**Kick-off: ducted 3-inch camera quadcopter, 6S**

Film-equipment hire companies want a small ducted quadcopter that crews can fly indoors, close to actors and furniture, with live HD video to the pilot's goggles. It comes back from hire knocked about, so simple repairs must be quick. We plan 2,000 a year.

**It must carry or accept**
- A 6S lithium pack (22.2 V), 850 to 1150 mAh, up to 185 g, with an XT60 connector.
- The customers' DJI O3 video unit: 30.5 x 32.5 x 14.5 mm, M1.6 holes on a 25.5 mm square, 9 V at 1.7 A. Its camera is 20 mm wide with an M2 thread in each side.
- An action camera of up to 150 g on the usual two-finger foot (fingers 3 mm thick, 15 mm across, M5 bolt).

**Targets**
- Fits a 210 mm square case compartment, propellers fitted.
- At most 320 g without battery and action camera.
- Full thrust at least three times the fully loaded weight.
- At least 5 minutes' hover, fully loaded, on the largest pack.
- Nothing touching it from the side may reach a blade.
- Flight camera sets by hand anywhere from level to 30 degrees up, and stays there.
- Battery and both cameras stay put in a 10 g stop.
- Survives a 50 N pull on the battery connector and a 20 N finger push anywhere on the underside.
- Works in air at 45 °C.
- A broken propeller is changed on location with one hand tool, without opening the aircraft.
- Set-up from a computer over USB-C without a battery, with the motors unable to start.

**Means**
We have a mixed small-parts works: casting, machining, printing, sheet work, moulding, grinding and electronics assembly. Outside suppliers cover tooling, heat treatment, coatings, springs, gears, motor components and cut stock.

**Design reasoning**

**What it weighs and what it must lift**

I budget 228 g for the frame with its electronics, 11 g for each of four rotors and 8 g for the camera: 280 g. With a 185 g pack and a 150 g action camera it takes off at 615 g, or 6.0 N. Three times that is 18 N, so each rotor must give 4.5 N. I aim for 6 N and design the mounts for 6.5 N.

A four-blade, 76 mm propeller should give 6 N near 41,000 rpm at 0.06 N m. A 2004 outrunner wound for 2650 rpm/V makes 60/(2π x 2650) = 3.6 mN m/A, so that is 17 A. Its back-EMF at that speed is 15.5 V, which leaves 6.7 V of the pack's 22.2 V for losses. Direct drive therefore works, with no reducer. Loaded hover needs a quarter of the thrust: half the speed and 0.015 N m, against 0.04 N m rated.

**Which side of the arms the propellers go**

The usual layout stands the motors on the arms with the propellers above, so the arms lie in the wash. I hang the motors under the plate, with the propellers lowest. For an open rotor, the air 16 mm above the disc moves at about 0.6 of the disc speed, and 16 mm below it at about 1.4. Drag goes with the square, so an arm above costs about a fifth as much. The top also stays free for the battery.

Thrust now pushes each rotor up towards its mount. A collar on the shaft carries it into the lower of two 3 x 7 x 3 bearings, and that bearing bears on a step in the motor base. A washer and screw on the shaft's end stop the rotor dropping, with 0.1 mm of float. Torque goes from the bell end straight into the propeller through two M2 screws 5 mm apart, so none of it passes through the shaft.

**One moulding round four rotors**

Four separate rings would each need fixings and a bridge to the next. I put the rotors 92.6 mm apart, so that the 93.2 mm lips run into each other, and mould the whole duct in one piece. It is 186 mm across. The hollow arms between the rings hold receiver, video antennas and slack cable, closed from below by small covers.

At 2,000 a year PA6 injection moulding suits it, and I shape it for a two-plate tool without slides. The side windows and wire notches are formed where the tool halves shut on each other, so their edges lean 3.5 degrees. The blades run where the throat already flares: the gap is 1.7 mm at the trailing tip and about 3 mm at the leading one. I count on no extra thrust from the duct; it is there as a guard.

**A plate that is also a radiator**

Everything hangs from one 3 mm top plate. Carbon laminate would weigh about 19 g against 35 g in 7075-T6. I still take the aluminium, because it carries heat along the arms, which lie in the rotors' inflow. A soft pad joins each motor bridge to the plate. At 6 W/mK, squeezed to 4.8 mm over 4 x 11.6 mm, it costs 17 K per watt; laminate would spread that heat poorly. A 1.8 mm pocket over the board takes some weight back.

Flight controller and four speed controllers share one board on silicone grommets. Between the video unit's lid and the plate there is 10.5 mm. A second board would take the space where the leads fold, so I use one. Four 100 µF capacitors hang from its corners, beside the video unit.

The video unit takes 9 V x 1.7 A = 15 W, so it sits in a milled 6061 heat sink that shows through the 1.5 mm bottom plate. Four turned standoffs join the two plates. Their spigots pass through the duct's shelf to the metal, so the screws don't crush that shelf.

**Things that get knocked and pulled**

The camera sits between two milled 7075 cage plates, 3.6 mm thick, tied by a 4 mm crossbar. TPU cushions fill windows in the plates. The camera's two screws squeeze them, and that friction holds the tilt. A TPU mount grips the crossbar and takes the action camera's fingers.

The battery lies on a die-cut rubber pad under a hook-and-loop strap. A 10 g stop is only 18 N, but people pull straps hard, so I design each strap bar for 100 N. Its bridge is 2.4 x 1.8 mm over 24.2 mm. Taken as simply supported with a 15 mm strap, that gives 418 N mm / 1.30 mm³ = 322 MPa, against a yield of 503 in 7075-T6.

At the tail a TPU block holds the XT60 plug, leaning back 30 degrees, and the USB-C socket. All four TPU pieces are moulded, which keeps their 0.15 mm squeeze repeatable.

The other pieces follow their shapes. Covers and dust covers are moulded PA6, and propellers moulded polycarbonate. Motor bases, bell ends and flux rings are turned. Shafts are hardened and ground. Wire guards are cut from flat polycarbonate tube. Stators, magnets, bearings, plug, receiver and antennas are bought.

**Wiring, assembly and repair**

Three wires run under each arm in a guard and through a notch to the board. Two 16 AWG leads run forward from the plug under a hood on the block's left side. Video, receiver and USB leads plug in. The 9 V socket has five ways and the others four, so a swapped lead can't put 9 V on the receiver.

Motors, strap bars, tail, board and cage are built onto the top plate, which then drops onto the duct. Next come the three belly covers. The video unit, already fixed to the heat sink and bottom plate, is plugged in while held below the open tower, and the front cover closes the belly after it. Propellers then go on from below, and pad and strap last.

**Against the memo**

- 210 mm square: met, 186 mm.
- 320 g: 280 g on the mass budget before the grilles, and up to 320 g with them, which leaves nothing over; to be weighed with them on.
- Thrust: 4 x 6 N / 6.0 N would be 4 times the weight; the 60 A limit on the pack's current leaves 60/68 of that, 3.5 times. With 40 g of grilles the weight is 6.4 N and the ratio 3.3, so they may take at most 9% of the thrust; to be tested with them on.
- Hover: 129 W at the shafts, 172 W at an assumed 75% efficiency, plus 15 W for video. Using 80% of 25.5 Wh gives 6.5 minutes. With 40 g of grilles the 172 W becomes 172 x (655/615)^1.5 = 189 W and the time 6.0 minutes, less what their drag takes; to be tested with them on.
- Side guarding: met at rest for walls and furniture, with the blade tips about 1 mm below the lip. Their rise at full thrust is to be tested. Missed for fingers, which can still reach in over the lip; the rotors are also open above and below. Before release, each rotor needs a finger grille above, clear of the blades' rise, and another below, all within the 320 - 280 = 40 g left; they will cost some thrust and hover time. The model doesn't have them yet. Their mesh, fixings and drag have to be worked out, and how the upper ones pass the cage and the tail, whose hood starts right where the room kept for the blades ends.
- Camera tilt: range met, free up to 39 degrees. Whether friction holds it, in flight and at 10 g, is to be tested.
- Battery at 10 g: the bars hold; strap and buckle are to be tested. So is the action camera's mount, at 15 N.
- 50 N plug pull: I estimate 141 MPa in the plate's tail; the soft block and its snaps are to be tested.
- 20 N on the underside: to be tested.
- 45 °C: to be tested with video on and motors loaded.
- Propeller change: met, two screws from below with one hex key; the lower grille must come off with the same key.
- USB set-up: met. USB feeds the processor's supply and the receiver; the speed controllers need the battery.

Some weak spots stay open. I estimate the arms' first modes at 264 to 282 Hz, and hover on the smallest pack without the action camera is near 17,000 rpm, or 283 Hz, so every rotor must be balanced. That doesn't part the two: before release the arms must be reshaped until their modes lie clear of the hover speeds. There is no main fuse; one has to be chosen for the battery's positive lead and given room. Full throttle would draw 4 x 17 = 68 A through a 60 A plug, so the flight controller must hold the pack's current to 60 A; its firmware has yet to be given that limit. Changing a motor means lifting the top off the duct and soldering three wires. That is no quick repair: either the motor wires get plugs within easy reach, or the hire companies must agree to leave this job to a workshop.

design.py (build123d, millimetres) builds the pieces and their assembly, and ends with product, the parts list, where each made piece names the folder of its shop programs. Its other words: bodies: what moves as one, the first standing still; joins: how the copies of a body hold; joints: a tree, each at 0 in the pose drawn; holds_by: the pair that keeps a setting, or hand, or load; cables: drawn only; order: each copy with the way it comes from, and how far; show: about six seconds of the product at work; in_place: wound, tied or threaded where it sits; carries: the load of its use; yearly: how many are made in a year; spec: the ratings, loads, sizes and flows of such a product; drives: what moves each axis; tools: tool points with their payload; balances: it walks, flies, swims or balances. Part 1 of 2:

FILE: design.py
"""Ducted 3-inch pusher quadcopter, HD version, 6S. The nose points to -y, the aircraft's left is +x."""

import functools
import math

from build123d import *


# ---------------------------------------------------------------- layout
MOTOR = 46.3  # each rotor's axis from both centre lines
ROTORS = {"front left": (1, -1), "front right": (-1, -1), "rear right": (-1, 1), "rear left": (1, 1)}
PLATE_Z, PLATE_T, PLATE_EDGE = 30, 3, 0.3
TOP_Z = PLATE_Z + PLATE_T
POCKET_REACH, POCKET_DEPTH = 21.5, 1.8
POST_R = 28.8  # the four standoffs, on the centre lines
STACK = 25.5  # square pattern of control board and video unit, turned 45 degrees
STACK_R = STACK / math.sqrt(2)
MOTOR_BOLT_R = 6  # four M2 on a 12 mm circle
CLEAR_M2, CLEAR_M16 = 2.2, 1.8
DRAFT = math.tan(math.radians(1))
SHUT_OFF = math.tan(math.radians(3.5))  # the lean of an opening's edge, where a mould's halves shut on each other
GRIP = 0.15  # a side, by which a soft piece squeezes what it holds

# ---------------------------------------------------------------- duct
THROAT_R, THROAT_Z, FLARE_R = 39.1, 8.95, 7.3
RIM_Z, DECK_Z, LIP_T, LIP_R = 7, 16.2, 0.9, 46.6
WAIST_X, WAIST_R = 73, 18  # the hollow between two rings
NOSE_Y, NOSE_HALF, NOSE_BLEND = -81.4, 14, 12
CEILING_Z, SHELF_Z = 14.6, 28.5  # inside the deck and the tower
TOWER = [(13.9, 57, 56, 37), (17.5, 50.6, 48.5, 36), (23.5, 43, 41.2, 35), (TOP_Z, 34, 29.6, 33.3)]  # z, and reach of the side, front and rear fins
EAR_X = 23  # beyond it the tower rises round the plate's ears
HATCH_R, HATCH_REACH, POST_BOSS_R = 46.6, 26.6, 2.9  # opening in the tower's top
COVER_SCREW_R = 70.7
FOOT = [(42, 7.3), (47.5, 5.6, 12), (53.5, 0, 5), (61, 0, 4), (64.5, 5, 8), (68.6, 7.3)]  # along an arm, and z
SKIRT_R, SKIRT_T, SKIRT_FROM, SKIRT_TO, SKIRT_RIB = 43.2, 1.2, -109, -16, -34
VENT_R, VENT_W, VENT_L, VENT_STEP, VENTS = 42.85, 1.2, 1.6, 6.3, 6
SOCKET_ASIDE, BIND_ASIDE = 3.5, 7.9  # the video unit's USB-C socket and bind button, from the middle of their sides
WINDOWS = [(225, -SOCKET_ASIDE, 13.4, 10.5, 21.5), (45, BIND_ASIDE, 3.8, 12, 18)]  # to reach them: wall, offset, width, sill and lintel
WINDOW_WAIST = 14.8
SEAT_RIB_R, SEAT_RIB_ANGLE = 42.3, 36  # the covers' inner ends bear on these ribs
WIRE_NOTCH, LEAD_NOTCH = (9, 27.3), (15, 20.6)  # width and floor, under the arms
ANTENNA_NOTCH, STEM_W = (8.6, 12.5), 7
SADDLE_END, SADDLE_PRESS, SADDLE_RIB_X = -75.4, 0.4, 1.3  # behind the notch, ribs press the antenna's stem onto the front cover
TAIL_SLOT_X, TAIL_SLOT = 4.6, (1.6, 13.5)  # width and top of two slots in the rear wall

# ---------------------------------------------------------------- belly
BELLY_T = 1.5
BELLY_Z = RIM_Z - BELLY_T
BELLY_R = 40.9  # plate and covers keep this far from the rotors' axes
BELLY_TIP = (34.8, 36.6)  # the notch in each tip of the bottom plate: middle and corners
COVER_Z, COVER_T, COVER_SLOPE = 3.8, 1.2, 2.2
COVER_END, FRONT_COVER_END = 69, 76
SINK_HALF, SINK_CORNER, SINK_BEVEL = 17.8, 4, 1.7
SINK_Z, SINK_FLOOR, SINK_TOP, RIB_H, RIB_W = 3, 5, 10, 0.8, 0.9
SINK_SCREWS = [(19.9, 0), (0, 21.1), (-19.9, 0), (0, -21.1)]  # in the axes of the turned stack
SINK_EAR = 2.2
VIDEO = (30.5, 32.5, 14.5)  # DJI O3 air unit
VIDEO_SOCKET, CAMERA_SOCKET, ANTENNA_SOCKET = (3, 9.5), (-8, 12), (10, 7)  # along its sides, and height

# ---------------------------------------------------------------- cage and camera
CAGE_IN, CAGE_T, CAGE_RELIEF = 10.3, 3.6, 1
CAGE_OUT, CAGE_X = CAGE_IN + CAGE_T, CAGE_IN + CAGE_T / 2
CAGE_FRONT_Y, CAGE_REAR_Y, FOOT_H = -78.9, -34.4, 3
CAGE_THREAD, CAGE_DRILLED = 4.3, 5
BAR_AT, BAR_D = (-63.9, 44.2), 4
CAGE = [(-81.5, DECK_Z), (-76, DECK_Z), (-74, 20.5, 1.5), (-56.3, 20.5, 2.5), (-51.3, 31, 4), (-46.5, TOP_Z, 4), (-32, TOP_Z), (-32, TOP_Z + FOOT_H, 0.5),
        (-36.6, TOP_Z + FOOT_H, 1), (-63, 47.5), (-70.8, 43.7), (-81.5, 19.7)]
CAGE_WINDOW = [(-66.3, 40.6, 1.5), (-63, 41.3, 1.5), (-46.8, 35.6, 0.8), (-53.2, 32.6, 1), (-57.6, 23.6, 1.5), (-71.3, 23.4, 1), (-73.2, 26, 1)]
CAGE_POCKET = [(-85, 22), (-75.5, 22, 1.6), (-72, 16), (-43, 16), (-43, 37.5, 1.6), (-61, 43.3, 1.6), (-63, 41.9, 0.5), (-67, 41.9, 1.6), (-85, 36)]
FACET_W, FACET_ANGLE, FACET_END = 1.9, 30, 0.9  # the bevel along the front and top; it ends at this part of the top edge
WINDOW_FACET = 0.7
BAR_SEAT_D, BAR_SEAT = 4.2, 0.9
CAMERA_AT, CAMERA_W, CAMERA_H = (-64, 29.5), 20, 19.5
CAMERA_TILT = [-40, 39]  # from the deck to the crossbar; it flies between 0 and 30, and below -13 it rubs the soft mount
CUSHION_FLOOR, CUSHION_PRESS = 11.7, 0.2  # squeezed by so much all round in the window
CUSHION_FACE, CAMERA_SCREW_X = CAMERA_W / 2 - GRIP, CUSHION_FLOOR - GRIP  # the screws squeeze each cushion against the camera, and are locked so
MOUNT_AT, MOUNT_R, MOUNT_SCREW_Y, MOUNT_TAB = (-47.5, 46.3), 6.6, -37.6, 3
PRONG, PRONG_GAP, PRONG_OUT, FINGER_R = 3, 3.3, 8.8, 7.9  # GoPro mount: fingers 3 thick and 15 across, on the camera's own M5 bolt
PRONG_EDGE, MOUNT_BOSS_X, MOUNT_BOLT_D, NUT_POCKET = 0.6, 10, 5.3, (7.9, 3.4)  # the pocket grips an ISO 4032 M5 nut

# ---------------------------------------------------------------- battery seat and tail
STRAP_BAR_X, STRAP_BAR_SPAN, STRAP_BAR_W, BRIDGE_W = 23.7, 29, 4.4, 2.4
STRAP_BAR = [(-2.4, 0), (2.4, 0), (2.4, 0.7, 0.8), (7.6, 4, 2), (21.4, 4, 2), (26.6, 0.7, 0.8), (26.6, 0), (31.4, 0), (31.4, FOOT_H, 0.6), (26.6, FOOT_H, 1.6),
             (22, 5.8, 3), (7, 5.8, 3), (2.4, FOOT_H, 1.6), (-2.4, FOOT_H, 0.6)]
BRIDGE_FROM = 3.6
PAD_T, PAD_HOLE = 2, 4.4
PAD = [(6.8, -11.3, 2), (14.2, -3, 2), (14.2, 20.3, 2), (8.8, 26, 2), (8.8, 31, 2), (5, 34.2, 2)]
CHEVRON = [(0, -5, 1.5), (10, 2.3, 1.2), (10, 7.3, 1.2), (0, -0.3, 1.5), (-10, 7.3, 1.2), (-10, 2.3, 1.2)]
CHEVRON_STEP = 11.6
STRAP_W, STRAP_T, BUCKLE_AT = 15, 1.6, (-26.7, 45.5)
TAIL_SCREW, TAIL_HALF, TAIL_FRONT = (5.7, 47.5), 9.5, 36.6
WELL_Y, TAIL_HEEL = (58, 64.7), 66  # the leads drop through a well under the plug
PLUG_AT, PLUG_LEAN, PLUG_PROUD = (69.6, 43.4), 30, 4.3
PLUG_LEAD_IN = (0.4, 0.6)  # width and depth of the bevel in the seat's mouth
XT60, XT60_RECESS = (15.7, 8.2, 16), (10, 0.5, 10.5, 14.5)  # the plug's body; width, depth, start and end of the finger recess in each face
USB_Y, USB_Z, USB_C, USB_BOARD = 39.8, 23, (8.9, 3.2), (13, 7, 1)  # USB-C shell
INSERT_D, INSERT_L, INSERT_FLANGE = 3.2, 4, (5, 0.5)
BLADE_ROOM_R, BLADE_ROOM_Z = 40.5, 18.6  # kept free round each rotor: arm and blades rise under thrust
HOOD = (18.4, 34, 61.5, BLADE_ROOM_Z, 26)  # over the battery leads: outer x, y from and to, z from and to

# ---------------------------------------------------------------- motor, 2004 outrunner
WEB_T, WEB_W, BOSS_D = 0.7, 5.6, 3.4  # the base stands on the plate by four bosses, through the dust cover's web
BASE_Z, BASE_T, BASE_R = PLATE_Z - WEB_T, 2.5, 7.8
TUBE_D, TUBE_END, SHOULDER_D = 9, 20, 10
STATOR_D, STATOR_H, STATOR_Z, TEETH = 20, 4, 19.5, 12
BEARING = (3, 7, 3)  # 683ZZ
STEP_D, STEP_H, HOUSING_D = 5.8, 1.5, BEARING[1] + 0.02  # a slip fit for retaining compound
UPPER_BEARING_Z = TUBE_END + BEARING[2] + STEP_H
SCALLOP_AT, SCALLOP_R = 9.3, 4
RING_D, RING_BORE, RING_Z, RING_H = 24.8, 23, 18.7, 5.6
RING_PLAY, RING_NOTCH = 0.04, (5, 0.5)  # the ring is bonded on the bell's spigot, and the rotor is balanced afterwards
MAGNETS, MAGNET_T, MAGNET_ARC, MAGNET_H = 14, 1.25, 21, 4.5
CROWN_R, CROWN_W, CROWN_H = 10.6, 0.8, 1.2  # the spigot ends in teeth that space the magnets
BELL_Z, BELL_HUB_D, BELL_HUB_Z, SPIGOT_H, SPOKES = 16.5, 8.2, 19.5, 1, 6
BELL_STAR, BELL_RIM_Z = (11.3, 6.1), 17.4  # the raised star's points and inner corners
BELL_WINDOW = [(6.3, 0, 0.8), (10, -3.6, 0.8), (10.5, 0, 8), (10, 3.6, 0.8)]
SEAT_D, SEAT_PRESS, COLLAR_D = 2, 0.025, 4.2  # ground h6 in a reamed H7 seat: this press alone keeps the bell on its shaft
PILOT_BORE, PILOT_D, PILOT_Z = 1.5, 1.49, 13  # T-mount pilot
END_FLOAT = 0.1  # the washer seats on the shaft, so its screw can't load the bearings
JOURNAL_D, SHAFT_TOP, SHAFT_THREAD = 2.99, UPPER_BEARING_Z + BEARING[2] + END_FLOAT, 3.3
PROP_BOLT_R = 2.5  # T-mount, two M2
DUST_Z, DUST_TOP = 25.2, 29.6
HUB_D, HUB_H, HUB_CORE_R, BLADE_Z, BLADES = 10.5, 5.5, 2.85, 13.5, 4
# radius, leading edge, trailing edge, rise from one to the other, thickness: 76 mm across, 55 mm pitch at three quarters of the radius; the root flares into the hub
BLADE = [(3.5, 3.5, -3.5, 2.2, 4), (5.2, 2.9, -3.1, 2.6, 3.1), (8, 3.9, -4.7, 3.5, 2.2), (12, 5.2, -6.6, 4, 1.6), (17, 5.9, -7.3, 4, 1.35), (23, 5.9, -7.2, 3.9, 1.25),
         (29, 5.3, -6.9, 3.6, 1.2), (34, 4.3, -6.4, 3.1, 1.2), (37.6, 2.4, -5.7, 2.3, 1.2)]
AEROFOIL = [(0, 0), (0.015, 0.38), (0.06, 0.68), (0.18, 0.92), (0.38, 1), (0.6, 0.96), (0.8, 0.85), (0.94, 0.68), (1, 0.3)]  # parts of the chord and of the thickness
BLADE_CAMBER = 0.04
PROP_TURN = {"front left": -14, "front right": 32, "rear right": 70, "rear left": 0}
GUARD_L, GUARD_W, GUARD_H, GUARD_T, GUARD_FROM, GUARD_ASIDE = 24, 5.4, 2.6, 0.5, 26.5, 1

# ---------------------------------------------------------------- control board
BOARD_R, BOARD_REACH, BOARD_CORNER = HATCH_R + 0.6, 25.6, 1.5  # its edges follow the tower's walls
BOARD_T, BOARD_Z, BOARD_HOLE = 1.6, 24.4, 3
GROMMET_D, GROMMET_LOW = 4.4, 1.5
PAD_R, PHASE_PADS, BATTERY_PADS = 16.2, (-8, -4, 0), (9.8, 4.8)  # solder pads along an edge; the battery's plus comes first
PHASE_HOLE, BATTERY_R, BATTERY_SLOT = 1.3, 16.3, (2.6, 2.2)
SOCKET_AT, SOCKET, SOCKET_PITCH = (13.3, 6.4), (4.3, 6.6, 1.4), 1.2  # JST ACH, 4-way, with its plug in: for the receiver and the USB lead
VIDEO_PLUG = (SOCKET[0], SOCKET[1] + SOCKET_PITCH, SOCKET[2])  # JST ACH, 5-way: the 9 V socket is keyed by its extra way
FET_R = 12.7  # the row of transistors behind each edge's pads
GAP_PAD = (4, 11.6, 5.5)  # squeezed 0.7 onto each row, a soft thermal pad leads the heat into the top plate, whose arms lie in the rotors' inflow
CAN_AT, CAN, CAN_PITCH, CAN_HOLE = (18.5, 15.1), (5, 11), 2, 0.7  # a bulk capacitor hangs from each corner
STANDOFF_D, STANDOFF_THREAD, STANDOFF_DRILLED = 5, 6, 7.2
POST_SPIGOT_D, SHELF_NIP = 3.5, 0.04  # a standoff's spigot meets the plate, so the screw's force passes by the nylon, and its shoulder only nips it
BOARD_SEAT_D, BOARD_SEAT = 4, 0.5

UP, RIGHT = (0, 0, 1), (1, 0, 0)
LOW = (Align.CENTER, Align.CENTER, Align.MIN)
HIGH = (Align.CENTER, Align.CENTER, Align.MAX)


# ================================================================ sketch helpers
def path(start, *steps):
    """A face within lines and arcs: a step is a point, or (a point on the arc, its end)."""
    edges, here = [], start
    for step in steps:
        arc = isinstance(step[0], tuple)
        end = step[1] if arc else step
        if math.dist(here, end) > 1e-6:
            edges.append(Edge.make_three_point_arc(here, *step) if arc else Edge.make_line(here, end))
        here = end
    if math.dist(here, start) > 1e-6:
        edges.append(Edge.make_line(here, start))
    face = Face(Wire(edges))
    return face if face.normal_at().Z > 0 else -face


def outline(corners):
    """A face within corners (x, y) or (x, y, radius)."""
    steps = []
    for before, corner, after in zip(corners[-1:] + corners[:-1], corners, corners[1:] + corners[:1]):
        if len(corner) == 2:
            steps.append(corner)
            continue
        p = Vector(*corner[:2])
        a, b = (Vector(*before[:2]) - p).normalized(), (Vector(*after[:2]) - p).normalized()
        half, r = math.acos(a.dot(b)) / 2, corner[2]
        first, mid, last = (tuple(v)[:2] for v in (p + a * (r / math.tan(half)), p + (a + b).normalized() * (r / math.sin(half) - r), p + b * (r / math.tan(half))))
        steps += [first, (mid, last)]
    return path(*steps)


def both_sides(half):
    """Corners of the +x half, completed by their mirror image."""
    return half + [(-c[0], *c[1:]) for c in reversed(half) if c[0]]


def spun(point, degrees):
    c, s = math.cos(math.radians(degrees)), math.sin(math.radians(degrees))
    return (point[0] * c - point[1] * s, point[0] * s + point[1] * c, *point[2:])


def grown(face, by):
    return Face(face.outer_wire().offset_2d(by))


def level(z):
    return Plane.XY.offset(z)


def side(x):
    return Plane.YZ.offset(x)


def between_rings(along, r):
    """Half the width left between two circles of radius r about neighbouring rotors."""
    return MOTOR - math.sqrt(r * r - (along - MOTOR) ** 2)


def star(r, reach, notch=None):
    """The four-armed figure between the rotors, cut off at reach."""
    w, waist = between_rings(reach, r), MOTOR - r / math.sqrt(2)
    steps = []
    for a in range(0, 360, 90):
        steps += ([spun((notch, 0), a)] if notch else []) + [spun((reach, w), a), (spun((waist, waist), a), spun((w, reach), a))]
    return path(spun((reach, -w), 0), *steps)


def at_rotors(section):
    """The section (r, z) turned about each rotor's axis."""
    body = Solid.revolve(Plane.XZ * section, 360, Axis.Z)
    return [Pos(a * MOTOR, b * MOTOR) * Rot(0, 0, math.degrees(math.atan2(b, a))) * body for a, b in ROTORS.values()]


POSTS = [spun((POST_R, 0), a) for a in range(0, 360, 90)]
STACK_HOLES = [spun((STACK_R, 0), a) for a in range(0, 360, 90)]
MOTOR_BOLTS = [spun((MOTOR_BOLT_R, 0), a) for a in range(0, 360, 90)]
STACK_SQUARE = [(a * STACK / 2, b * STACK / 2) for a in (1, -1) for b in (1, -1)]


# ================================================================ duct
def junctions(grow):
    """The plan of the body between the rings, at the rim."""
    x, y, nose = 79.9 + grow, 22.8, NOSE_Y - grow
    return path((x, -y), ((WAIST_X + grow, 0), (x, y)), (y, x), ((0, WAIST_X + grow), (-y, x)), (-x, y), ((-WAIST_X - grow, 0), (-x, -y)),
                (-35.7, nose - 4.4), ((-25, nose - 1.2), (-NOSE_HALF, nose)), (NOSE_HALF, nose), ((25, nose - 1.2), (35.7, nose - 4.4)))


def hollow(grow):
    """The plan of the room under the deck, before the rings' walls are taken from it."""
    x, y, waist, nose = 75.4 + grow, 17 + grow, WAIST_X - 1.4 + grow, NOSE_Y + 1.3 - grow
    return path((x, -y), ((waist, 0), (x, y)), (y, x), ((0, waist), (-y, x)), (-x, y), ((-waist, 0), (-x, -y)),
                (-23.5 - grow, nose - 0.9), (-NOSE_HALF, nose), (NOSE_HALF, nose), (23.5 + grow, nose - 0.9))


def tower_block(wall, top):
    """The tower with its four pointed fins, before the inlets are cut from it."""
    (z1, *low), (z2, *high) = TOWER[-2:]
    rows = TOWER[:-1] + [(top, *(a + (b - a) * (top - z1) / (z2 - z1) for a, b in zip(low, high)))]
    wires = []
    for z, flank, front, rear in rows:
        reaches = (flank - 1.7 * wall, rear - 1.25 * wall, flank - 1.7 * wall, front - 1.7 * wall)
        wires.append(Wire.make_polygon([spun((*p, z), 90 * k) for k, a in enumerate(reaches) for p in ((a - 9, -10.5), (a, -0.5), (a, 0.5), (a - 9, 10.5))]))
    return Solid.make_loft(wires, ruled=True)


def wall_notches():
    """Ways for the motor wires and the battery leads, open to the top."""
    cuts = []
    for name, (a, b) in ROTORS.items():
        width, floor = LEAD_NOTCH if name == "rear left" else WIRE_NOTCH
        flank = outline(both_sides([(width / 2 + (z - floor) * SHUT_OFF, z) for z in (floor, TOP_Z + 1)]))
        cuts.append(Rot(0, 0, math.degrees(math.atan2(b, a))) * Solid.extrude(side(18) * flank, (6, 0, 0)))
    return cuts


def arch(width, top, corner):
    """A notch that is open to the rim."""
    return outline(both_sides([(width / 2 + 0.3, RIM_Z - 1), (width / 2, top, corner)]))


def wall_windows():
    """Widest where the mould's halves meet in the leaning wall."""
    cuts = []
    for wall, aside, width, sill, lintel in WINDOWS:
        low, high = ((width / 2 - abs(z - WINDOW_WAIST) * SHUT_OFF, z, 1.5) for z in (sill, lintel))
        window = outline(both_sides([low, (width / 2, WINDOW_WAIST), high]))
        cuts.append(Rot(0, 0, wall) * Pos(0, aside) * Solid.extrude(side(18) * window, (11, 0, 0)))
    return cuts


@functools.cache
def duct_room():
    with BuildPart() as room:
        loft([level(-1) * hollow(0.14), level(CEILING_Z) * hollow(-0.14)], ruled=True)
        add(tower_block(1.3, SHELF_Z))
        add(at_rotors(path((0, -2), (40.5, -2), (40.7, 9), ((41.3, 11.6), (42.4, 13.2)), ((44.5, 16), (45.5, 20.4)), (45.9, 34), (0, 34))), mode=Mode.SUBTRACT)
        # Screw bosses, and the ribs that close the arms behind the covers
        rib = outline([(-0.5, RIM_Z - 1), (0.5, RIM_Z - 1), (0.65, DECK_Z), (-0.65, DECK_Z)])
        for a in (0, 90, 180):
            extrude(Rot(0, 0, a) * Pos(COVER_END + 0.8, 0) * (Plane.XZ * rib), 16, both=True, mode=Mode.SUBTRACT)
            with Locations(spun((COVER_SCREW_R, 0, RIM_Z - 1), a)):
                Cone(2, 2.15, 10, align=LOW, mode=Mode.SUBTRACT)
        seat = Solid.make_loft([(level(z) * outline([(40, -w), (SEAT_RIB_R + w - 0.4, -w), (SEAT_RIB_R + w - 0.4, w), (40, w)])).outer_wire() for z, w in ((RIM_Z - 1, 0.4), (CEILING_Z, 0.55))])
        add([Pos(a * MOTOR, b * MOTOR) * Rot(0, 0, math.degrees(math.atan2(-b, -a)) + s * SEAT_RIB_ANGLE) * seat for a, b in ROTORS.values() for s in (1, -1)], mode=Mode.SUBTRACT)
        # The antenna's saddle: two ribs from above, and two cheeks
        for x, low in ((SADDLE_RIB_X, ANTENNA_NOTCH[1] - SADDLE_PRESS), (STEM_W / 2 - GRIP + 0.55, RIM_Z + 0.8)):
            for s in (1, -1):
                with BuildSketch(level(low)):
                    with Locations((s * x, NOSE_Y)):
                        Rectangle(1, 2 * (SADDLE_END - NOSE_Y) - 0.3)
                extrude(amount=DECK_Z - low, taper=-1, mode=Mode.SUBTRACT)
        for s in (1, -1):
            extrude(Pos(s * (CAGE_X + 2.2), -76) * (Plane.XZ * rib), 7, both=True, mode=Mode.SUBTRACT)
            with Locations((s * CAGE_X, CAGE_FRONT_Y, RIM_Z - 1)):
                Cone(2.2, 2.35, 10, align=LOW, mode=Mode.SUBTRACT)
    return room.part


@functools.cache
def skirt():
    """The outer wall of the front left ring; the antenna's whisker lies in the groove behind it."""
    span = SKIRT_TO - SKIRT_FROM
    with BuildPart() as wall:
        section = outline([(SKIRT_R, RIM_Z), (SKIRT_R + SKIRT_T, RIM_Z), (SKIRT_R + SKIRT_T + 0.15, 15.5), (SKIRT_R - 0.15, 15.5)])
        revolve(Rot(0, 0, SKIRT_FROM) * (Plane.XZ * section), Axis.Z, span)
        for angle, way, slope in ((SKIRT_FROM, 1, 0.3), (SKIRT_TO, -1, 4)):
            end = outline([(-way, 6), (way * (slope + 1.5), 6), (way * slope, 8, 2), (0, 15.6), (-way, 15.6)])
            extrude(Rot(0, 0, angle) * (side(40) * end), 7, dir=spun(RIGHT, angle), mode=Mode.SUBTRACT)
        rib = outline([(-0.5, RIM_Z), (0.5, RIM_Z), (0.65, 14.6), (-0.65, 14.6)])
        extrude(Rot(0, 0, SKIRT_RIB) * (side(40.5) * rib), 3.2, dir=spun(RIGHT, SKIRT_RIB))
    return Pos(MOTOR, -MOTOR) * wall.part


@functools.cache
def make_duct():
    with BuildPart() as tower:
        add(tower_block(0, TOP_Z))
        add(at_rotors(path((0, 13), (41.3, 13), (41.3, 13.8), ((43.2, 16.5), (44.2, 20.5)), (44.62, 34), (0, 34))), mode=Mode.SUBTRACT)
        with BuildSketch(level(PLATE_Z)):
            Rectangle(2 * EAR_X, 120)
            add(grown(outline(both_sides([(20, -9), *EAR, (20, 9)])), 0.2))
        extrude(amount=5, mode=Mode.SUBTRACT)
    with BuildPart() as duct:
        # Deck and lips
        with BuildSketch(level(DECK_Z - LIP_T)) as deck:
            with GridLocations(2 * MOTOR, 2 * MOTOR, 2, 2):
                Circle(LIP_R)
            Rectangle(2 * MOTOR, 2 * MOTOR)
            with Locations((0, (NOSE_Y - 0.5) / 2)):
                Rectangle(40, 0.5 - NOSE_Y)
            fillet([v for v in deck.vertices() if abs(v.X * v.Y) < 1], WAIST_R)
            fillet([v for v in deck.vertices() if abs(v.Y - NOSE_Y + 0.5) < 0.01], NOSE_BLEND)
        extrude(amount=LIP_T)
        # Rings, the body between them, skirts and feet
        add(at_rotors(path((30, RIM_Z), (41.25, RIM_Z), (41.35, 10.3), ((42.85, 13.9), (46.2, 15.4)), (30, 15.4))))
        loft([level(RIM_Z) * junctions(0), level(15.5) * junctions(0.15)], ruled=True)
        add([skirt(), skirt().mirror(Plane.YZ)])
        for a in range(0, 360, 90):
            extrude(Rot(0, 0, a) * (Plane.XZ * outline(FOOT)), 16, both=True)
        # Throats with their bell mouths
        mouth = [(THROAT_R + FLARE_R * (1 - math.cos(t)), THROAT_Z + FLARE_R * math.sin(t)) for t in map(math.radians, (45, 86))]
        add(at_rotors(path((0, -1), (THROAT_R + 10 * DRAFT, -1), (THROAT_R, THROAT_Z), tuple(mouth), (mouth[1][0], 18), (0, 18))), mode=Mode.SUBTRACT)
        add(tower.part)
        add(duct_room(), mode=Mode.SUBTRACT)
        # The tower's top
        with BuildSketch(level(SHELF_Z - 0.5)):
            add(star(HATCH_R, HATCH_REACH))
            with Locations(*POSTS):
                Circle(POST_BOSS_R, mode=Mode.SUBTRACT)
        extrude(amount=PLATE_Z - SHELF_Z + 0.5, mode=Mode.SUBTRACT)
        with BuildSketch(level(SHELF_Z - 0.5)):
            with Locations(*POSTS):
                Circle(POST_SPIGOT_D / 2 + 0.05)
        extrude(amount=3, mode=Mode.SUBTRACT)
        add(wall_notches(), mode=Mode.SUBTRACT)
        # Vents in three walls, and the windows to the video unit
        with BuildSketch(level(11)):
            for name, (a, b) in ROTORS.items():
                if name != "front right":
                    with Locations((a * MOTOR, b * MOTOR)):
                        with PolarLocations(VENT_R, VENTS, math.degrees(math.atan2(-b, -a)) - VENT_STEP * (VENTS - 1) / 2, VENT_STEP * VENTS):
                            SlotOverall(VENT_L, VENT_W)
        extrude(amount=9, mode=Mode.SUBTRACT)
        add(wall_windows(), mode=Mode.SUBTRACT)
        # Three-cornered windows and screw holes in the deck
        with BuildSketch(level(CEILING_Z - 0.5)):
            for a in (0, 90, 180):
                add(Rot(0, 0, a) * outline([(54.8, 0, 1.2), (68.4, -4.9, 1.5), (68.4, 4.9, 1.5)]))
            add(outline([(0, -58, 1.5), (-9.8, -75.3, 1.5), (9.8, -75.3, 1.5)]))
        extrude(amount=3, mode=Mode.SUBTRACT)
        with Locations(*[spun((COVER_SCREW_R, 0, RIM_Z), a) for a in (0, 90, 180)]):
            Cone(0.86, 0.76, 10, align=LOW, mode=Mode.SUBTRACT)
        with Locations((CAGE_X, CAGE_FRONT_Y, RIM_Z), (-CAGE_X, CAGE_FRONT_Y, RIM_Z)):
            Cone(CLEAR_M2 / 2 + 0.1, CLEAR_M2 / 2, 10, align=LOW, mode=Mode.SUBTRACT)
        # The antenna's notch in the nose, and the slots in the rear wall
        extrude(Pos(0, NOSE_Y) * (Plane.XZ * arch(*ANTENNA_NOTCH, 1)), 1.55, both=True, mode=Mode.SUBTRACT)
        for s in (1, -1):
            extrude(Pos(s * TAIL_SLOT_X, WAIST_X) * (Plane.XZ * arch(*TAIL_SLOT, 0.5)), 4.5, both=True, mode=Mode.SUBTRACT)
    return duct.part


# ================================================================ plates
def motor_pad(way):
    """Three lobes round the outer motor screws; way is -1 at the front and 1 at the rear."""
    corners = [(-4.6, 2.4, 2), (0, 12.4, 2.5), (3.7, 3.7, 4), (12.4, 0, 2.5), (3.7, -3.7, 4), (1.7, -8.6, 2.5), (-3, -8.2, 2)]
    return [(MOTOR + x, way * (MOTOR + y), r) for x, y, r in corners][::-way]


EAR = [(20.6, -7.9, 5), (30.3, -3, 2.5), (32, 0, 2.5), (30.3, 3, 2.5), (20.6, 7.9, 5)]
PLATE_TAIL = [(15, 39.3, 1.5), (7.4, 50.2, 2), (4.2, 50.2, 1.6), (2.2, 47.2, 1.5)]
PLATE = both_sides([(3.6, -40.6, 2), (6.5, -38.7, 2), (13.5, -38.7, 6), *motor_pad(-1), (20.6, -15, 7), *EAR, (20.6, 15, 7), *motor_pad(1), *PLATE_TAIL])
FRONT_WINDOW = [(39, -44.5, 0.8), (18.6, -22.9, 3.9), (11.4, -29.8, 3.9)]
REAR_WINDOW = [(40.6, 45.6, 0.9), (6.7, 27.5, 2.5), (14.2, 19.5, 2.5), (21.4, 26.6, 1), (20.3, 29.4, 2), (23.2, 32.4, 2), (26.1, 31.3, 1)]
USB_WINDOW = both_sides([(0, 34.2, 2), (8.8, 36.4, 1.5), (10.7, 39.5, 1.5), (7.5, 44.5, 1.5)])
STRAP_BAR_SCREWS = [(s * STRAP_BAR_X, y) for s in (1, -1) for y in (0, STRAP_BAR_SPAN)]
MOTOR_SCREWS = [(a * MOTOR + x, b * MOTOR + y) for a, b in ROTORS.values() for x, y in MOTOR_BOLTS]
PLATE_HOLES = [*MOTOR_SCREWS, *POSTS, *STACK_HOLES, *STRAP_BAR_SCREWS, (0, MOUNT_SCREW_Y), *((s * x, y) for x, y in ((CAGE_X, CAGE_REAR_Y), TAIL_SCREW) for s in (1, -1))]
PLATE_WINDOWS = [USB_WINDOW, *([(s * x, y, r) for x, y, r in w] for w in (FRONT_WINDOW, REAR_WINDOW) for s in (1, -1))]


def plate_pocket():
    """Under the middle, over the control board: it leaves a seat for each grommet, and saves what metal weighs more than carbon."""
    with BuildSketch() as pocket:
        add(star(HATCH_R + 1, POCKET_REACH))
        for a in range(0, 360, 90):
            with Locations(spun((POST_R, 0), a)):
                SlotCenterToCenter(2 * (POST_R - STACK_R), GROMMET_D + 1, rotation=a, mode=Mode.SUBTRACT)
        fillet([v for v in pocket.vertices() if max(abs(v.X), abs(v.Y)) > POCKET_REACH - 0.1], 1.6)
    return pocket.sketch.face()


def make_top_plate():
    with BuildPart() as plate:
        with BuildSketch():
            add(outline(PLATE))
            for window in PLATE_WINDOWS:
                add(outline(window), mode=Mode.SUBTRACT)
        extrude(amount=PLATE_T)
        chamfer(plate.edges().group_by(Axis.Z)[-1], PLATE_EDGE)
        extrude(plate_pocket(), POCKET_DEPTH, dir=UP, mode=Mode.SUBTRACT)
        with Locations(*PLATE_HOLES):
            Cylinder(CLEAR_M2 / 2, PLATE_T, align=LOW, mode=Mode.SUBTRACT)
        with Locations(*[(x, y, PLATE_T) for x, y in STACK_HOLES]):
            Cylinder(BOARD_SEAT_D / 2, BOARD_SEAT, align=HIGH, mode=Mode.SUBTRACT)
    return plate.part


BELLY_HOLES = POSTS + [spun(p, 45) for p in SINK_SCREWS]


def make_bottom_plate():
    with BuildPart() as plate:
        with BuildSketch() as plan:
            add(star(BELLY_R, BELLY_TIP[1], BELLY_TIP[0]))
            fillet(plan.vertices(), 1)
            RectangleRounded(2 * SINK_HALF + 0.3, 2 * SINK_HALF + 0.3, SINK_CORNER + 0.15, rotation=45, mode=Mode.SUBTRACT)
            with Locations(*BELLY_HOLES):
                Circle(CLEAR_M2 / 2, mode=Mode.SUBTRACT)
        extrude(amount=BELLY_T)
    return plate.part


def spacer_profile(d, length, spigot=0):
    """Radius and z along a round spacer with chamfered ends; spigot is the length of a thinner upper end."""
    end = POST_SPIGOT_D / 2 if spigot else d / 2
    shoulder = [(d / 2, length - spigot), (end, length - spigot)] if spigot else []
    return [(d / 2 - 0.2, 0), (d / 2, 0.2), *shoulder, (end, length - 0.2), (end - 0.2, length)]


STANDOFF = spacer_profile(STANDOFF_D, PLATE_Z - RIM_Z, PLATE_Z - SHELF_Z - SHELF_NIP)
CROSSBAR = spacer_profile(BAR_D, 2 * CAGE_IN)


def make_standoff():
    return threaded_rod(STANDOFF)


def make_crossbar():
    return threaded_rod(CROSSBAR)


def threaded_rod(profile):
    """A round spacer, tapped M2 from both ends."""
    length = profile[-1][1]
    with BuildPart() as rod:
        revolve(Plane.XZ * outline([(0, 0), *profile, (0, length)]), Axis.Z)
        for plane in (Plane.XY, Plane((0, 0, length), z_dir=(0, 0, -1))):
            add(plane * tapped_hole(2, STANDOFF_THREAD, STANDOFF_DRILLED), mode=Mode.SUBTRACT)
    return rod.part


def tapped_hole(d, thread, drilled):
    """A blind tapped hole from z = 0 upward, with the drill's point."""
    core = {2: 0.8, 1.6: 0.625}[d]
    return Solid.revolve(Plane.XZ * path((0, 0), (d / 2, 0), (d / 2, thread), (core, thread), (core, drilled), (0, drilled + 0.36 * core)), 360, Axis.Z)


# ================================================================ belly
def cover_plan(end, inset):
    """A belly cover along +x, between two rings."""
    r, near, far = BELLY_R + inset, BELLY_TIP[1] + 0.4 + inset, end - inset
    w0, w1, w2 = (between_rings(x, r) for x in (near, MOTOR + 5, far))
    return path((BELLY_TIP[0] + 0.4 + inset, 0), (near, -w0), ((MOTOR + 5, -w1), (far, -w2)), ((far - 1, 0), (far, w2)), ((MOTOR + 5, w1), (near, w0)))


def cover_room(end):
    return Solid.make_loft([(level(z) * cover_plan(end, inset)).outer_wire() for z, inset in ((COVER_Z + COVER_T, 2.9), (RIM_Z + 0.5, 1.1))], ruled=True)


def make_belly_cover():
    with BuildPart() as cover:
        loft([level(COVER_Z) * cover_plan(COVER_END, COVER_SLOPE), level(RIM_Z) * cover_plan(COVER_END, 0)], ruled=True)
        with BuildSketch(level(RIM_Z - COVER_T)):
            add(outline([(66.5, -7.8), (73.8, -7.8, 1), (WAIST_X - 0.2, 0, 20), (73.8, 7.8, 1), (66.5, 7.8)]))
            with Locations((COVER_SCREW_R, 0)):
                Circle(CLEAR_M2 / 2, mode=Mode.SUBTRACT)
        extrude(amount=COVER_T)
        add(cover_room(COVER_END), mode=Mode.SUBTRACT)
        with BuildSketch(level(RIM_Z)):  # the tongue lies on the bottom plate
            add(outline([(32, -3, 1), (37.1, -3), (36.3, 0), (37.1, 3), (32, 3, 1)]))
        extrude(amount=COVER_T)
    return cover.part


FRONT_TAB = [(24.2, 0, 2.6), (31, -4.7, 3), (39.6, -3.8), (39.6, 3.8), (31, 4.7, 3)]


def make_front_cover():
    with BuildPart() as cover:
        loft([level(COVER_Z) * cover_plan(FRONT_COVER_END, COVER_SLOPE), level(RIM_Z) * cover_plan(FRONT_COVER_END, 0)], ruled=True)
        with BuildSketch(level(RIM_Z - COVER_T)):
            add(outline([(74.5, -14.6), (-NOSE_Y, -14.6, 2), (-NOSE_Y, 14.6, 2), (74.5, 14.6)]))
            with Locations((-CAGE_FRONT_Y, CAGE_X), (-CAGE_FRONT_Y, -CAGE_X)):
                Circle(CLEAR_M2 / 2, mode=Mode.SUBTRACT)
        extrude(amount=COVER_T)
        with BuildSketch(level(COVER_Z)):
            add(outline(FRONT_TAB))
            with Locations((POST_R, 0)):
                Circle(CLEAR_M2 / 2, mode=Mode.SUBTRACT)
        extrude(amount=BELLY_Z - COVER_Z)
        extrude(level(COVER_Z) * (cover_plan(FRONT_COVER_END, 0) & outline(FRONT_TAB)), RIM_Z - COVER_Z, dir=UP)
        add(cover_room(FRONT_COVER_END), mode=Mode.SUBTRACT)
    return cover.part


# The sink's face, in the aircraft's axes; each figure but the zigzag comes twice, half a turn apart
SINK_RIBS = [[(x - RIB_W / 2, y0 + 0.45), (x + RIB_W / 2, y0 - 0.45), (x + RIB_W / 2, y1 + 0.45), (x - RIB_W / 2, y1 - 0.45)] for x, y0, y1 in ((-7.2, -13, 7), (-4.7, -15.5, 9.5), (-2.2, 2.8, 12))]
SINK_ZIGZAG = [(-2.65, -17.6), (-1.75, -18.5), (-1.75, -2.3), (2.65, 1.9), (2.65, 17.6), (1.75, 18.5), (1.75, 2.3), (-2.65, -1.9)]
SINK_ISLAND = [(3, -19.2), (21.2, -1), (20.4, -0.6), (19.3, -2, 1), (16, -2, 1.9), (16, 4.8), (12.5, 8.3), (9.4, 5.2), (9.4, -8.2, 1), (3, -14.6)]
SINK_SLOT = [(11.3, -6.6, 0.8), (14, -4.4, 0.8), (14, 4.4, 0.8), (11.3, 3.6, 0.8)]


def sink_plan():
    with BuildSketch() as plan:
        RectangleRounded(2 * SINK_HALF, 2 * SINK_HALF, SINK_CORNER)
        for x, y in SINK_SCREWS[:2]:
            SlotCenterToCenter(2 * (x + y), 2 * SINK_EAR, rotation=90 * (y > 0))
        fillet([v for v in plan.vertices() if abs(min(abs(v.X), abs(v.Y)) - SINK_EAR) < 0.01 and abs(max(abs(v.X), abs(v.Y)) - SINK_HALF) < 0.01], 1.6)
    return plan.sketch.face()


def sink_face():
    with BuildSketch() as figures:
        add(Rot(0, 0, -45) * outline(SINK_ZIGZAG))
        for a in (-45, 135):
            add([Rot(0, 0, a) * outline(figure) for figure in (*SINK_RIBS, SINK_ISLAND)])
            add(Rot(0, 0, a) * outline(SINK_SLOT), mode=Mode.SUBTRACT)
    return figures.sketch


def make_heat_sink():
    """Drawn in the axes of the turned stack."""
    with BuildPart() as sink:
        with BuildSketch(level(SINK_Z)):
            RectangleRounded(2 * SINK_HALF, 2 * SINK_HALF, SINK_CORNER)
        extrude(amount=RIM_Z - SINK_Z)
        chamfer(sink.edges().group_by(Axis.Z)[0], SINK_BEVEL)
        extrude(level(RIM_Z) * sink_plan(), SINK_TOP - RIM_Z, dir=UP)
        extrude(level(SINK_Z - RIB_H) * sink_face(), RIB_H, dir=UP)
        with BuildSketch(level(SINK_FLOOR)):  # the video unit's seat
            RectangleRounded(VIDEO[0] + 0.4, VIDEO[1] + 0.4, 2.6)
        extrude(amount=SINK_TOP, mode=Mode.SUBTRACT)
        with Locations(*STACK_SQUARE):
            Cylinder(CLEAR_M16 / 2, SINK_TOP, align=LOW, mode=Mode.SUBTRACT)
        with Locations(*[(x, y, RIM_Z) for x, y in SINK_SCREWS]):
            Cylinder(1, SINK_TOP - RIM_Z, align=LOW, mode=Mode.SUBTRACT)
    return sink.part


# ================================================================ camera cage
def facet_path():
    """The edges that the bevel follows: up the front, over the brow, and back along the top."""
    foot, brow, top, rear = (Vector(*CAGE[k][:2]) for k in (-1, -2, -3, -4))
    return [(foot + (foot - brow) * 0.3, brow + (brow - foot) * 0.2), (brow + (brow - top) * 0.5, top + (top - brow) * 0.5), (top + (top - rear) * 0.15, top + (rear - top) * FACET_END)]

@functools.cache
def make_cage_left():
    depth = FACET_W * math.tan(math.radians(FACET_ANGLE))
    with BuildPart() as plate:
        with BuildSketch(side(CAGE_IN)):
            add(outline(CAGE))
            add(outline(CAGE_WINDOW), mode=Mode.SUBTRACT)
            with Locations(BAR_AT):
                Circle(CLEAR_M2 / 2, mode=Mode.SUBTRACT)
        extrude(amount=CAGE_T)
        extrude(side(CAGE_IN) * outline(CAGE_POCKET), CAGE_RELIEF, dir=RIGHT, mode=Mode.SUBTRACT)
        for a, b in facet_path():
            start, way = Vector(CAGE_OUT, a.X, a.Y), Vector(0, b.X - a.X, b.Y - a.Y)
            vee = path((-depth, 0), (depth, -2 * FACET_W), (depth, 2 * FACET_W))
            extrude(Plane(start, x_dir=RIGHT, z_dir=way) * vee, way.length, dir=way.normalized(), mode=Mode.SUBTRACT)
        with Locations(Plane(start + way - Vector(depth, 0, 0), z_dir=RIGHT)):
            Cone(0, 1.98 * FACET_W, 2 * depth, align=LOW, mode=Mode.SUBTRACT)
        sunk = WINDOW_FACET * math.tan(math.radians(FACET_ANGLE))
        loft([side(CAGE_OUT - sunk) * outline(CAGE_WINDOW), side(CAGE_OUT) * grown(outline(CAGE_WINDOW), WINDOW_FACET)], ruled=True, mode=Mode.SUBTRACT)
        with Locations(side(CAGE_OUT) * Pos(*BAR_AT)):
            Cylinder(BAR_SEAT_D / 2, 2 * BAR_SEAT, mode=Mode.SUBTRACT)
        add(Pos(CAGE_X, CAGE_FRONT_Y, DECK_Z) * tapped_hole(2, CAGE_THREAD, CAGE_DRILLED), mode=Mode.SUBTRACT)
        with Locations((CAGE_X, CAGE_REAR_Y, TOP_Z)):
            Cylinder(1, FOOT_H + 1, align=LOW, mode=Mode.SUBTRACT)
    return plate.part


def make_cage_right():
    return mirror(make_cage_left(), Plane.YZ)


CUSHION_POCKET = [(-65.6, 39.3, 1), (-63, 39.9, 1), (-56.4, 37.6, 1), (-55.8, 30.6, 1), (-58.6, 26.6, 1), (-70.3, 24.8, 0.8), (-71.5, 26.3, 0.8)]
CUSHION_SLOT = [(-65.2, 38.9, 0.8), (-63, 39.4, 1), (-56.9, 37.2, 1), (-56.4, 31, 1), (-59, 28.3, 0.5), (-60.4, 34, 2), (-63.4, 36, 2), (-66.8, 35, 0.5)]
CUSHION_RIM = [(-67.2, 41.6, 1.5), (-62.8, 41.6, 1.5), (-44.8, 36.4, 0.8), (-52.3, 31.8, 1), (-56.9, 22.4, 2), (-72, 22.4, 1.5), (-74.6, 25.8, 1.5)]
CUSHION_EYE = [(-55, 37, 0.5), (-51, 35.4, 0.4), (-54.6, 33.6, 0.5)]


@functools.cache
def make_cushion_left():
    with BuildPart() as cushion:
        extrude(side(CUSHION_FACE) * outline(CUSHION_RIM), CAGE_IN + CAGE_RELIEF - CUSHION_FACE, dir=RIGHT)
        extrude(side(CAGE_IN + CAGE_RELIEF) * grown(outline(CAGE_WINDOW), CUSHION_PRESS), CAGE_T - CAGE_RELIEF - 0.4, dir=RIGHT)
        for pocket in (CUSHION_POCKET, CUSHION_EYE):
            extrude(side(CUSHION_FLOOR) * outline(pocket), CAGE_T, dir=RIGHT, mode=Mode.SUBTRACT)
        with BuildSketch(side(CUSHION_FACE)):
            add(outline(CUSHION_SLOT))
            with Locations(CAMERA_AT):
                Circle(CLEAR_M2 / 2)
        extrude(amount=CAGE_T, mode=Mode.SUBTRACT)
    return cushion.part


def make_cushion_right():
    return mirror(make_cushion_left(), Plane.YZ)


def wedge(half, z, way):
    """A slab about x = 0 that is half wide a side at z; it grows upward by the mould's draft if way is 1, and narrows if it is -1."""
    return Solid.extrude(Plane.XZ.offset(-100) * outline(both_sides([(half + way * DRAFT * (k - z), k) for k in (0, 70)])), (0, -200, 0))


def mount_gaps():
    """The room between the outer prongs, less the middle one, whose front stops short of the crossbar."""
    with BuildPart() as gaps:
        with BuildSketch(side(-PRONG_OUT)):
            add(outline([(-70, 39), (-60, 39), (-60, 42), (-54, 42), (-50, 38.6, 6), (-38, 38.6), (-38, 56), (-70, 56)]))
            with Locations(MOUNT_AT):
                Circle(FINGER_R)
        extrude(amount=2 * PRONG_OUT)
        add(wedge(PRONG / 2 + PRONG_GAP, MOUNT_AT[1], 1), mode=Mode.INTERSECT)
        middle = outline([(-60, 30), (-38, 30), (-38, 55), (-42, 55), (-52.4, 52.6, MOUNT_R), (-60, 42)])
        add(Solid.extrude(side(-PRONG) * middle, (2 * PRONG, 0, 0)) & wedge(PRONG / 2, MOUNT_AT[1], -1), mode=Mode.SUBTRACT)
    return gaps.part


def mount_bores():
    with BuildPart() as bores:
        with BuildSketch(Plane.YZ):
            with Locations(BAR_AT):
                Circle(BAR_D / 2 - GRIP)
            with Locations(MOUNT_AT):
                Circle(MOUNT_BOLT_D / 2)
        extrude(amount=MOUNT_BOSS_X, both=True)
        with BuildSketch(side(MOUNT_BOSS_X)):
            with Locations(MOUNT_AT):
                RegularPolygon(NUT_POCKET[0] / 2, 6, major_radius=False, rotation=30)
        extrude(amount=-NUT_POCKET[1], taper=0.6)
    return bores.part


MOUNT = [(-54.3, 40.7, 3), (-47, TOP_Z), (-40.2, TOP_Z), (-41, 55.3, MOUNT_R), (-67.4, 47, 3.3), (-67.4, 40.7, 3.3)]


def make_camera_mount():
    with BuildPart() as mount:
        with BuildSketch(side(-PRONG_OUT)):
            add(outline(MOUNT))
        extrude(amount=2 * PRONG_OUT)
        fillet([e for face in mount.faces().filter_by(Axis.X) for e in face.edges()], PRONG_EDGE)
        with Locations(*[from_side(s, PRONG_OUT, *MOUNT_AT) for s in (1, -1)]):
            Cone(5.7, 5.2, MOUNT_BOSS_X - PRONG_OUT, align=LOW)
        add(mount_gaps(), mode=Mode.SUBTRACT)
        with BuildSketch(level(TOP_Z)):
            add(outline([(-4, -41), (4, -41), (4, -34.4, 3.2), (-4, -34.4, 3.2)]))
            with Locations((0, MOUNT_SCREW_Y)):
                Circle(CLEAR_M2 / 2, mode=Mode.SUBTRACT)
        extrude(amount=MOUNT_TAB)
        add(mount_bores(), mode=Mode.SUBTRACT)
    return mount.part


# ================================================================ battery seat and tail
def make_strap_bar():
    step = (STRAP_BAR_W - BRIDGE_W) / 2
    with BuildPart() as bar:
        extrude(Plane.YZ * outline(STRAP_BAR), STRAP_BAR_W / 2, both=True)
        with BuildSketch():
            for s in (1, -1):
                add(outline([(s * BRIDGE_W / 2, BRIDGE_FROM), (s * BRIDGE_W / 2, STRAP_BAR_SPAN - BRIDGE_FROM),
                             (s * STRAP_BAR_W / 2, STRAP_BAR_SPAN - BRIDGE_FROM + step), (s * STRAP_BAR_W / 2, BRIDGE_FROM - step)]))
            with Locations((0, 0), (0, STRAP_BAR_SPAN)):
                Circle(1)
        extrude(amount=7, mode=Mode.SUBTRACT)
    return bar.part


PAD_HOLES = [(0, STACK_R), (0, POST_R)]
CHEVRONS = [[(x, y + k * CHEVRON_STEP, r) for x, y, r in CHEVRON] for k in range(2)]


def make_battery_pad():
    with BuildPart() as pad:
        with BuildSketch():
            add(outline(both_sides(PAD)))
            add([outline(c) for c in CHEVRONS], mode=Mode.SUBTRACT)
            with Locations(*PAD_HOLES):
                Circle(PAD_HOLE / 2, mode=Mode.SUBTRACT)
        extrude(amount=PAD_T)
    return pad.part


PLUG_PLANE = Plane((0, *PLUG_AT), x_dir=RIGHT, z_dir=(0, math.sin(math.radians(PLUG_LEAN)), math.cos(math.radians(PLUG_LEAN))))


def xt60_plan(grow=0.0):
    w, h, cut = XT60[0] / 2 + grow, XT60[1] / 2 + grow, 2.6 + 0.6 * grow
    return outline([(-w, -h), (w - cut, -h), (w, cut - h), (w, h - cut), (w - cut, h), (-w, h)])


COLUMN = [(-TAIL_HALF - 1, -6), (TAIL_HALF - 3, -6, 2), (TAIL_HALF + 1, -2), (TAIL_HALF + 1, 7.8), (-TAIL_HALF - 1, 7.8)]
TAIL_INSERTS = [(s * TAIL_SCREW[0], TAIL_SCREW[1]) for s in (1, -1)]


def plug_seat():
    """Grips the plug all round, and a rib on each face snaps into its recess."""
    width, depth, start, end = XT60_RECESS
    with BuildPart() as seat:
        sections = ((XT60[2], -GRIP - 0.1), (PLUG_PROUD + PLUG_LEAD_IN[1], -GRIP), (PLUG_PROUD, PLUG_LEAD_IN[0] - GRIP))
        loft([PLUG_PLANE.offset(-below) * xt60_plan(grow) for below, grow in sections], ruled=True)
        rib = outline([(XT60[1] / 2, 0.1 - end), (XT60[1] / 2 - depth, 0.1 - end), (XT60[1] / 2 - depth, -0.6 - start), (XT60[1] / 2, -0.1 - start)])
        for turn in (0, 180):
            extrude(PLUG_PLANE.location * Rot(0, 0, turn) * (Plane.YZ * rib), width / 2 - 0.5, both=True, mode=Mode.SUBTRACT)
    return seat.part


def plug_well():
    with BuildPart() as well:
        extrude(level(DECK_Z - 1) * outline(both_sides([(XT60[0] / 2 + 0.1, y) for y in WELL_Y])), 30, dir=UP, taper=1)
    return well.part


def hood_tunnel():
    out, near, _, low, high = HOOD
    with BuildPart() as tunnel:
        with BuildSketch(Plane.XZ.offset(1 - near)):
            add(outline([(9.9, low + 1.1, 1), (out - 1.1, low + 1.1, 1), (out - 1.1, high - 1.1, 2.3), (9.9, high - 1.1, 1)]))
        extrude(amount=-20, taper=0.6)
    return tunnel.part


def tail_rooms():
    """Open below, for the leads, the USB board and the inserts' flanges."""
    out, _, far, _, _ = HOOD
    half, ledge = USB_BOARD[0] / 2, USB_Z - USB_BOARD[2]
    with BuildPart() as rooms:
        for plan, top in ((both_sides([(half + 0.2, TAIL_FRONT - 1), (half + 0.2, far - 1.3)]), USB_Z), (both_sides([(half + 0.2, 51.5), (half + 0.2, far - 1.3)]), 27),
                          ([(0, 50.5), (out - 1.3, 50.5), (out - 1.3, far - 1.3, 6.7), (0, far - 1.3)], 23.5)):
            extrude(level(DECK_Z - 1) * outline(plan), top - DECK_Z + 1, dir=UP, taper=1)
        add(plug_well().split(PLUG_PLANE.offset(-XT60[2]), Keep.BOTTOM))
        with Locations(*[(x, y, DECK_Z - 1) for x, y in TAIL_INSERTS]):
            Cone(INSERT_FLANGE[0] / 2 + 0.25, INSERT_FLANGE[0] / 2 + 0.1, PLATE_Z - INSERT_L - DECK_Z + 1, align=LOW)
        for s in (1, -1):  # the USB board snaps over these beads
            bead = outline([(s * (half + 0.3), ledge), (s * (half - 0.5), ledge), (s * (half - 0.5), ledge - 0.6), (s * (half + 0.3), ledge - 2)])
            extrude(Plane.XZ.offset(-USB_Y) * bead, USB_BOARD[1] / 2 - 0.5, both=True, mode=Mode.SUBTRACT)
    return rooms.part


def make_tail_block():
    out, near, far, low, high = HOOD
    with BuildPart() as block:
        # Column round the plug, leaning back, on a body that reaches under the plate
        extrude(PLUG_PLANE.offset(-PLUG_PROUD) * outline(COLUMN), -34)
        split(bisect_by=level(DECK_Z))
        with BuildSketch(Plane.XZ.offset(-TAIL_FRONT)):
            add(outline(both_sides([(TAIL_HALF + 1, DECK_Z), (TAIL_HALF + 1, PLATE_Z), (TAIL_HALF, PLATE_Z), (7, TOP_Z)])))
        extrude(amount=TAIL_FRONT - TAIL_HEEL)
        draft([f for f in block.faces().filter_by(Axis.Y) if f.center().Y > TAIL_HEEL - 0.1], level(low), 1)
        add(wedge(TAIL_HALF - 0.05, PLATE_Z, -1), mode=Mode.INTERSECT)
        with BuildSketch(level(PLATE_Z)):
            add(grown(outline(both_sides([(20, 30), (20, 39.3), *PLATE_TAIL])), 0.15))
        extrude(amount=PLATE_T, mode=Mode.SUBTRACT)
        # The USB socket's boss fills the plate's window
        with BuildPart():
            boss = grown(outline(USB_WINDOW), -0.35)
            loft([level(low) * grown(boss, (TOP_Z - low) * DRAFT), level(TOP_Z) * boss], ruled=True)
            with Locations((0, TAIL_FRONT, PLATE_Z - 1)):
                Box(30, 10, 20, align=(Align.CENTER, Align.MAX, Align.MAX), mode=Mode.SUBTRACT)
        # Hood over the battery leads
        with BuildPart() as hood:
            extrude(level(low) * outline([(TAIL_HALF - 2, near), (out, near), (out, far, 8), (TAIL_HALF - 2, far)]), high - low, dir=UP)
            draft(hood.faces().sort_by(Axis.Z)[1:-1], level(low), 1)
            fillet([e for e in hood.edges().group_by(Axis.Z)[-1] if e.center().X > TAIL_HALF - 1 and e.center().Y > near + 1], 3.5)
        # Only the heel stands on the deck, clear of the blades
        with Locations((0, WELL_Y[1] - 0.3, low)):
            Box(40, 40, 5, align=(Align.CENTER, Align.MAX, Align.MAX), mode=Mode.SUBTRACT)
        with Locations((MOTOR, MOTOR, BLADE_ROOM_Z), (-MOTOR, MOTOR, BLADE_ROOM_Z)):
            Cylinder(BLADE_ROOM_R, 5, align=HIGH, mode=Mode.SUBTRACT)
        add([tail_rooms(), hood_tunnel(), plug_seat()], mode=Mode.SUBTRACT)
        with BuildSketch(level(USB_Z)):
            with Locations((0, USB_Y)):
                RectangleRounded(USB_C[0] - 2 * GRIP, USB_C[1] - 2 * GRIP, 1.1)
        extrude(amount=TOP_Z - USB_Z, taper=-0.6, mode=Mode.SUBTRACT)
        with Locations(*[(x, y, PLATE_Z) for x, y in TAIL_INSERTS]):
            Cylinder(INSERT_D / 2 - GRIP, INSERT_L, align=HIGH, mode=Mode.SUBTRACT)
    return block.part


# ================================================================ motor
def make_dust_cover():
    with BuildPart() as cover:
        cone = path((8.9, DUST_TOP), ((9.6, 28), (11.3, 26)), (11.35, DUST_Z), (10.5, DUST_Z), (10.45, 25.8), ((8.9, 27.5), (8, DUST_TOP)))
        revolve(Plane.XZ * cone, Axis.Z)
        with BuildSketch(level(BASE_Z)):  # the cross that lies between motor and plate
            Rectangle(20, WEB_W)
            Rectangle(WEB_W, 20)
            Circle(4.8)
            Circle(8.6, mode=Mode.INTERSECT)
            Circle(3, mode=Mode.SUBTRACT)
            with Locations(*MOTOR_BOLTS):
                Circle(BOSS_D / 2 + 0.1, mode=Mode.SUBTRACT)
        extrude(amount=WEB_T)
        add(dust_cover_notch(), mode=Mode.SUBTRACT)
    return cover.part


def dust_cover_notch():
    """The way out for the three wires."""
    return Rot(0, 0, 45) * Solid.extrude(side(7.4) * outline([(-2.5, 27.6), (2.5, 27.6), (2.7, PLATE_Z), (-2.7, PLATE_Z)]), (4, 0, 0))


BASE_OUTSIDE = [(TUBE_D / 2 - 0.3, TUBE_END), (TUBE_D / 2, TUBE_END + 0.3), (TUBE_D / 2, STATOR_Z + STATOR_H), (SHOULDER_D / 2, STATOR_Z + STATOR_H),
                (SHOULDER_D / 2, BASE_Z - BASE_T), (BASE_R, BASE_Z - BASE_T), (BASE_R, BASE_Z)]
BASE_INSIDE = [(HOUSING_D / 2 + 0.2, BASE_Z), (HOUSING_D / 2, BASE_Z - 0.2), (HOUSING_D / 2, UPPER_BEARING_Z), (STEP_D / 2, UPPER_BEARING_Z),
               (STEP_D / 2, UPPER_BEARING_Z - STEP_H), (HOUSING_D / 2, UPPER_BEARING_Z - STEP_H), (HOUSING_D / 2, TUBE_END + 0.2), (HOUSING_D / 2 + 0.2, TUBE_END)]


def make_motor_base():
    with BuildPart() as base:
        revolve(Plane.XZ * outline(BASE_OUTSIDE + BASE_INSIDE), Axis.Z)
        with Locations(*[(x, y, BASE_Z) for x, y in MOTOR_BOLTS]):
            Cylinder(BOSS_D / 2, WEB_T, align=LOW)
        with BuildSketch(level(BASE_Z - BASE_T)):
            with PolarLocations(SCALLOP_AT, 4, 45):
                Circle(SCALLOP_R)
            with Locations(*MOTOR_BOLTS):
                Circle(1)
        extrude(amount=BASE_T + WEB_T, mode=Mode.SUBTRACT)
    return base.part


SPIGOT_R, MAGNET_Z = (RING_BORE - RING_PLAY) / 2, RING_Z + SPIGOT_H
CROWN_Z = MAGNET_Z + CROWN_H
BELL_FACE = [(SEAT_D / 2, BELL_RIM_Z), (RING_D / 2 - 0.4, BELL_RIM_Z), (RING_D / 2, BELL_RIM_Z + 0.4), (RING_D / 2, RING_Z)]
BELL_SPIGOT = [(SPIGOT_R, RING_Z), (SPIGOT_R, CROWN_Z - 0.3), (SPIGOT_R - 0.2, CROWN_Z)]
BELL_FLOORS = [(CROWN_R, 18.4), (9.6, 17.9)]
BELL_BACK = [(CROWN_R, CROWN_Z), BELL_FLOORS[0], (BELL_FLOORS[1][0], BELL_FLOORS[0][1]), BELL_FLOORS[1], (BELL_HUB_D / 2, BELL_FLOORS[1][1]), (BELL_HUB_D / 2, BELL_HUB_Z),
             (SEAT_D / 2, BELL_HUB_Z)]
STAR = [(*spun((r, 0), 360 * (k + half) / SPOKES), round_) for k in range(SPOKES) for r, half, round_ in ((BELL_STAR[1], 0, 1.6), (BELL_STAR[0], 0.5, 0.3))]
CROWN_FROM = (MAGNET_ARC + 360 / MAGNETS) / 2
PROP_BOLTS = [(0, PROP_BOLT_R), (0, -PROP_BOLT_R)]


def make_bell_end():
    with BuildPart() as bell:
        revolve(Plane.XZ * outline(BELL_FACE + BELL_SPIGOT + BELL_BACK), Axis.Z)
        extrude(level(BELL_Z) * outline(STAR), BELL_RIM_Z - BELL_Z, dir=UP)
        with BuildSketch(level(MAGNET_Z)):
            Circle(RING_D / 2)
            with PolarLocations(SPIGOT_R, MAGNETS, CROWN_FROM):
                Rectangle(3, CROWN_W, mode=Mode.SUBTRACT)
        extrude(amount=CROWN_H, mode=Mode.SUBTRACT)
        with BuildSketch(level(BELL_Z)):
            Circle(SEAT_D / 2)
            for k in range(SPOKES):
                add(Rot(0, 0, 360 * k / SPOKES) * outline(BELL_WINDOW))
            with Locations(*PROP_BOLTS):
                Circle(1)
        extrude(amount=BELL_HUB_Z - BELL_Z, mode=Mode.SUBTRACT)
    return bell.part
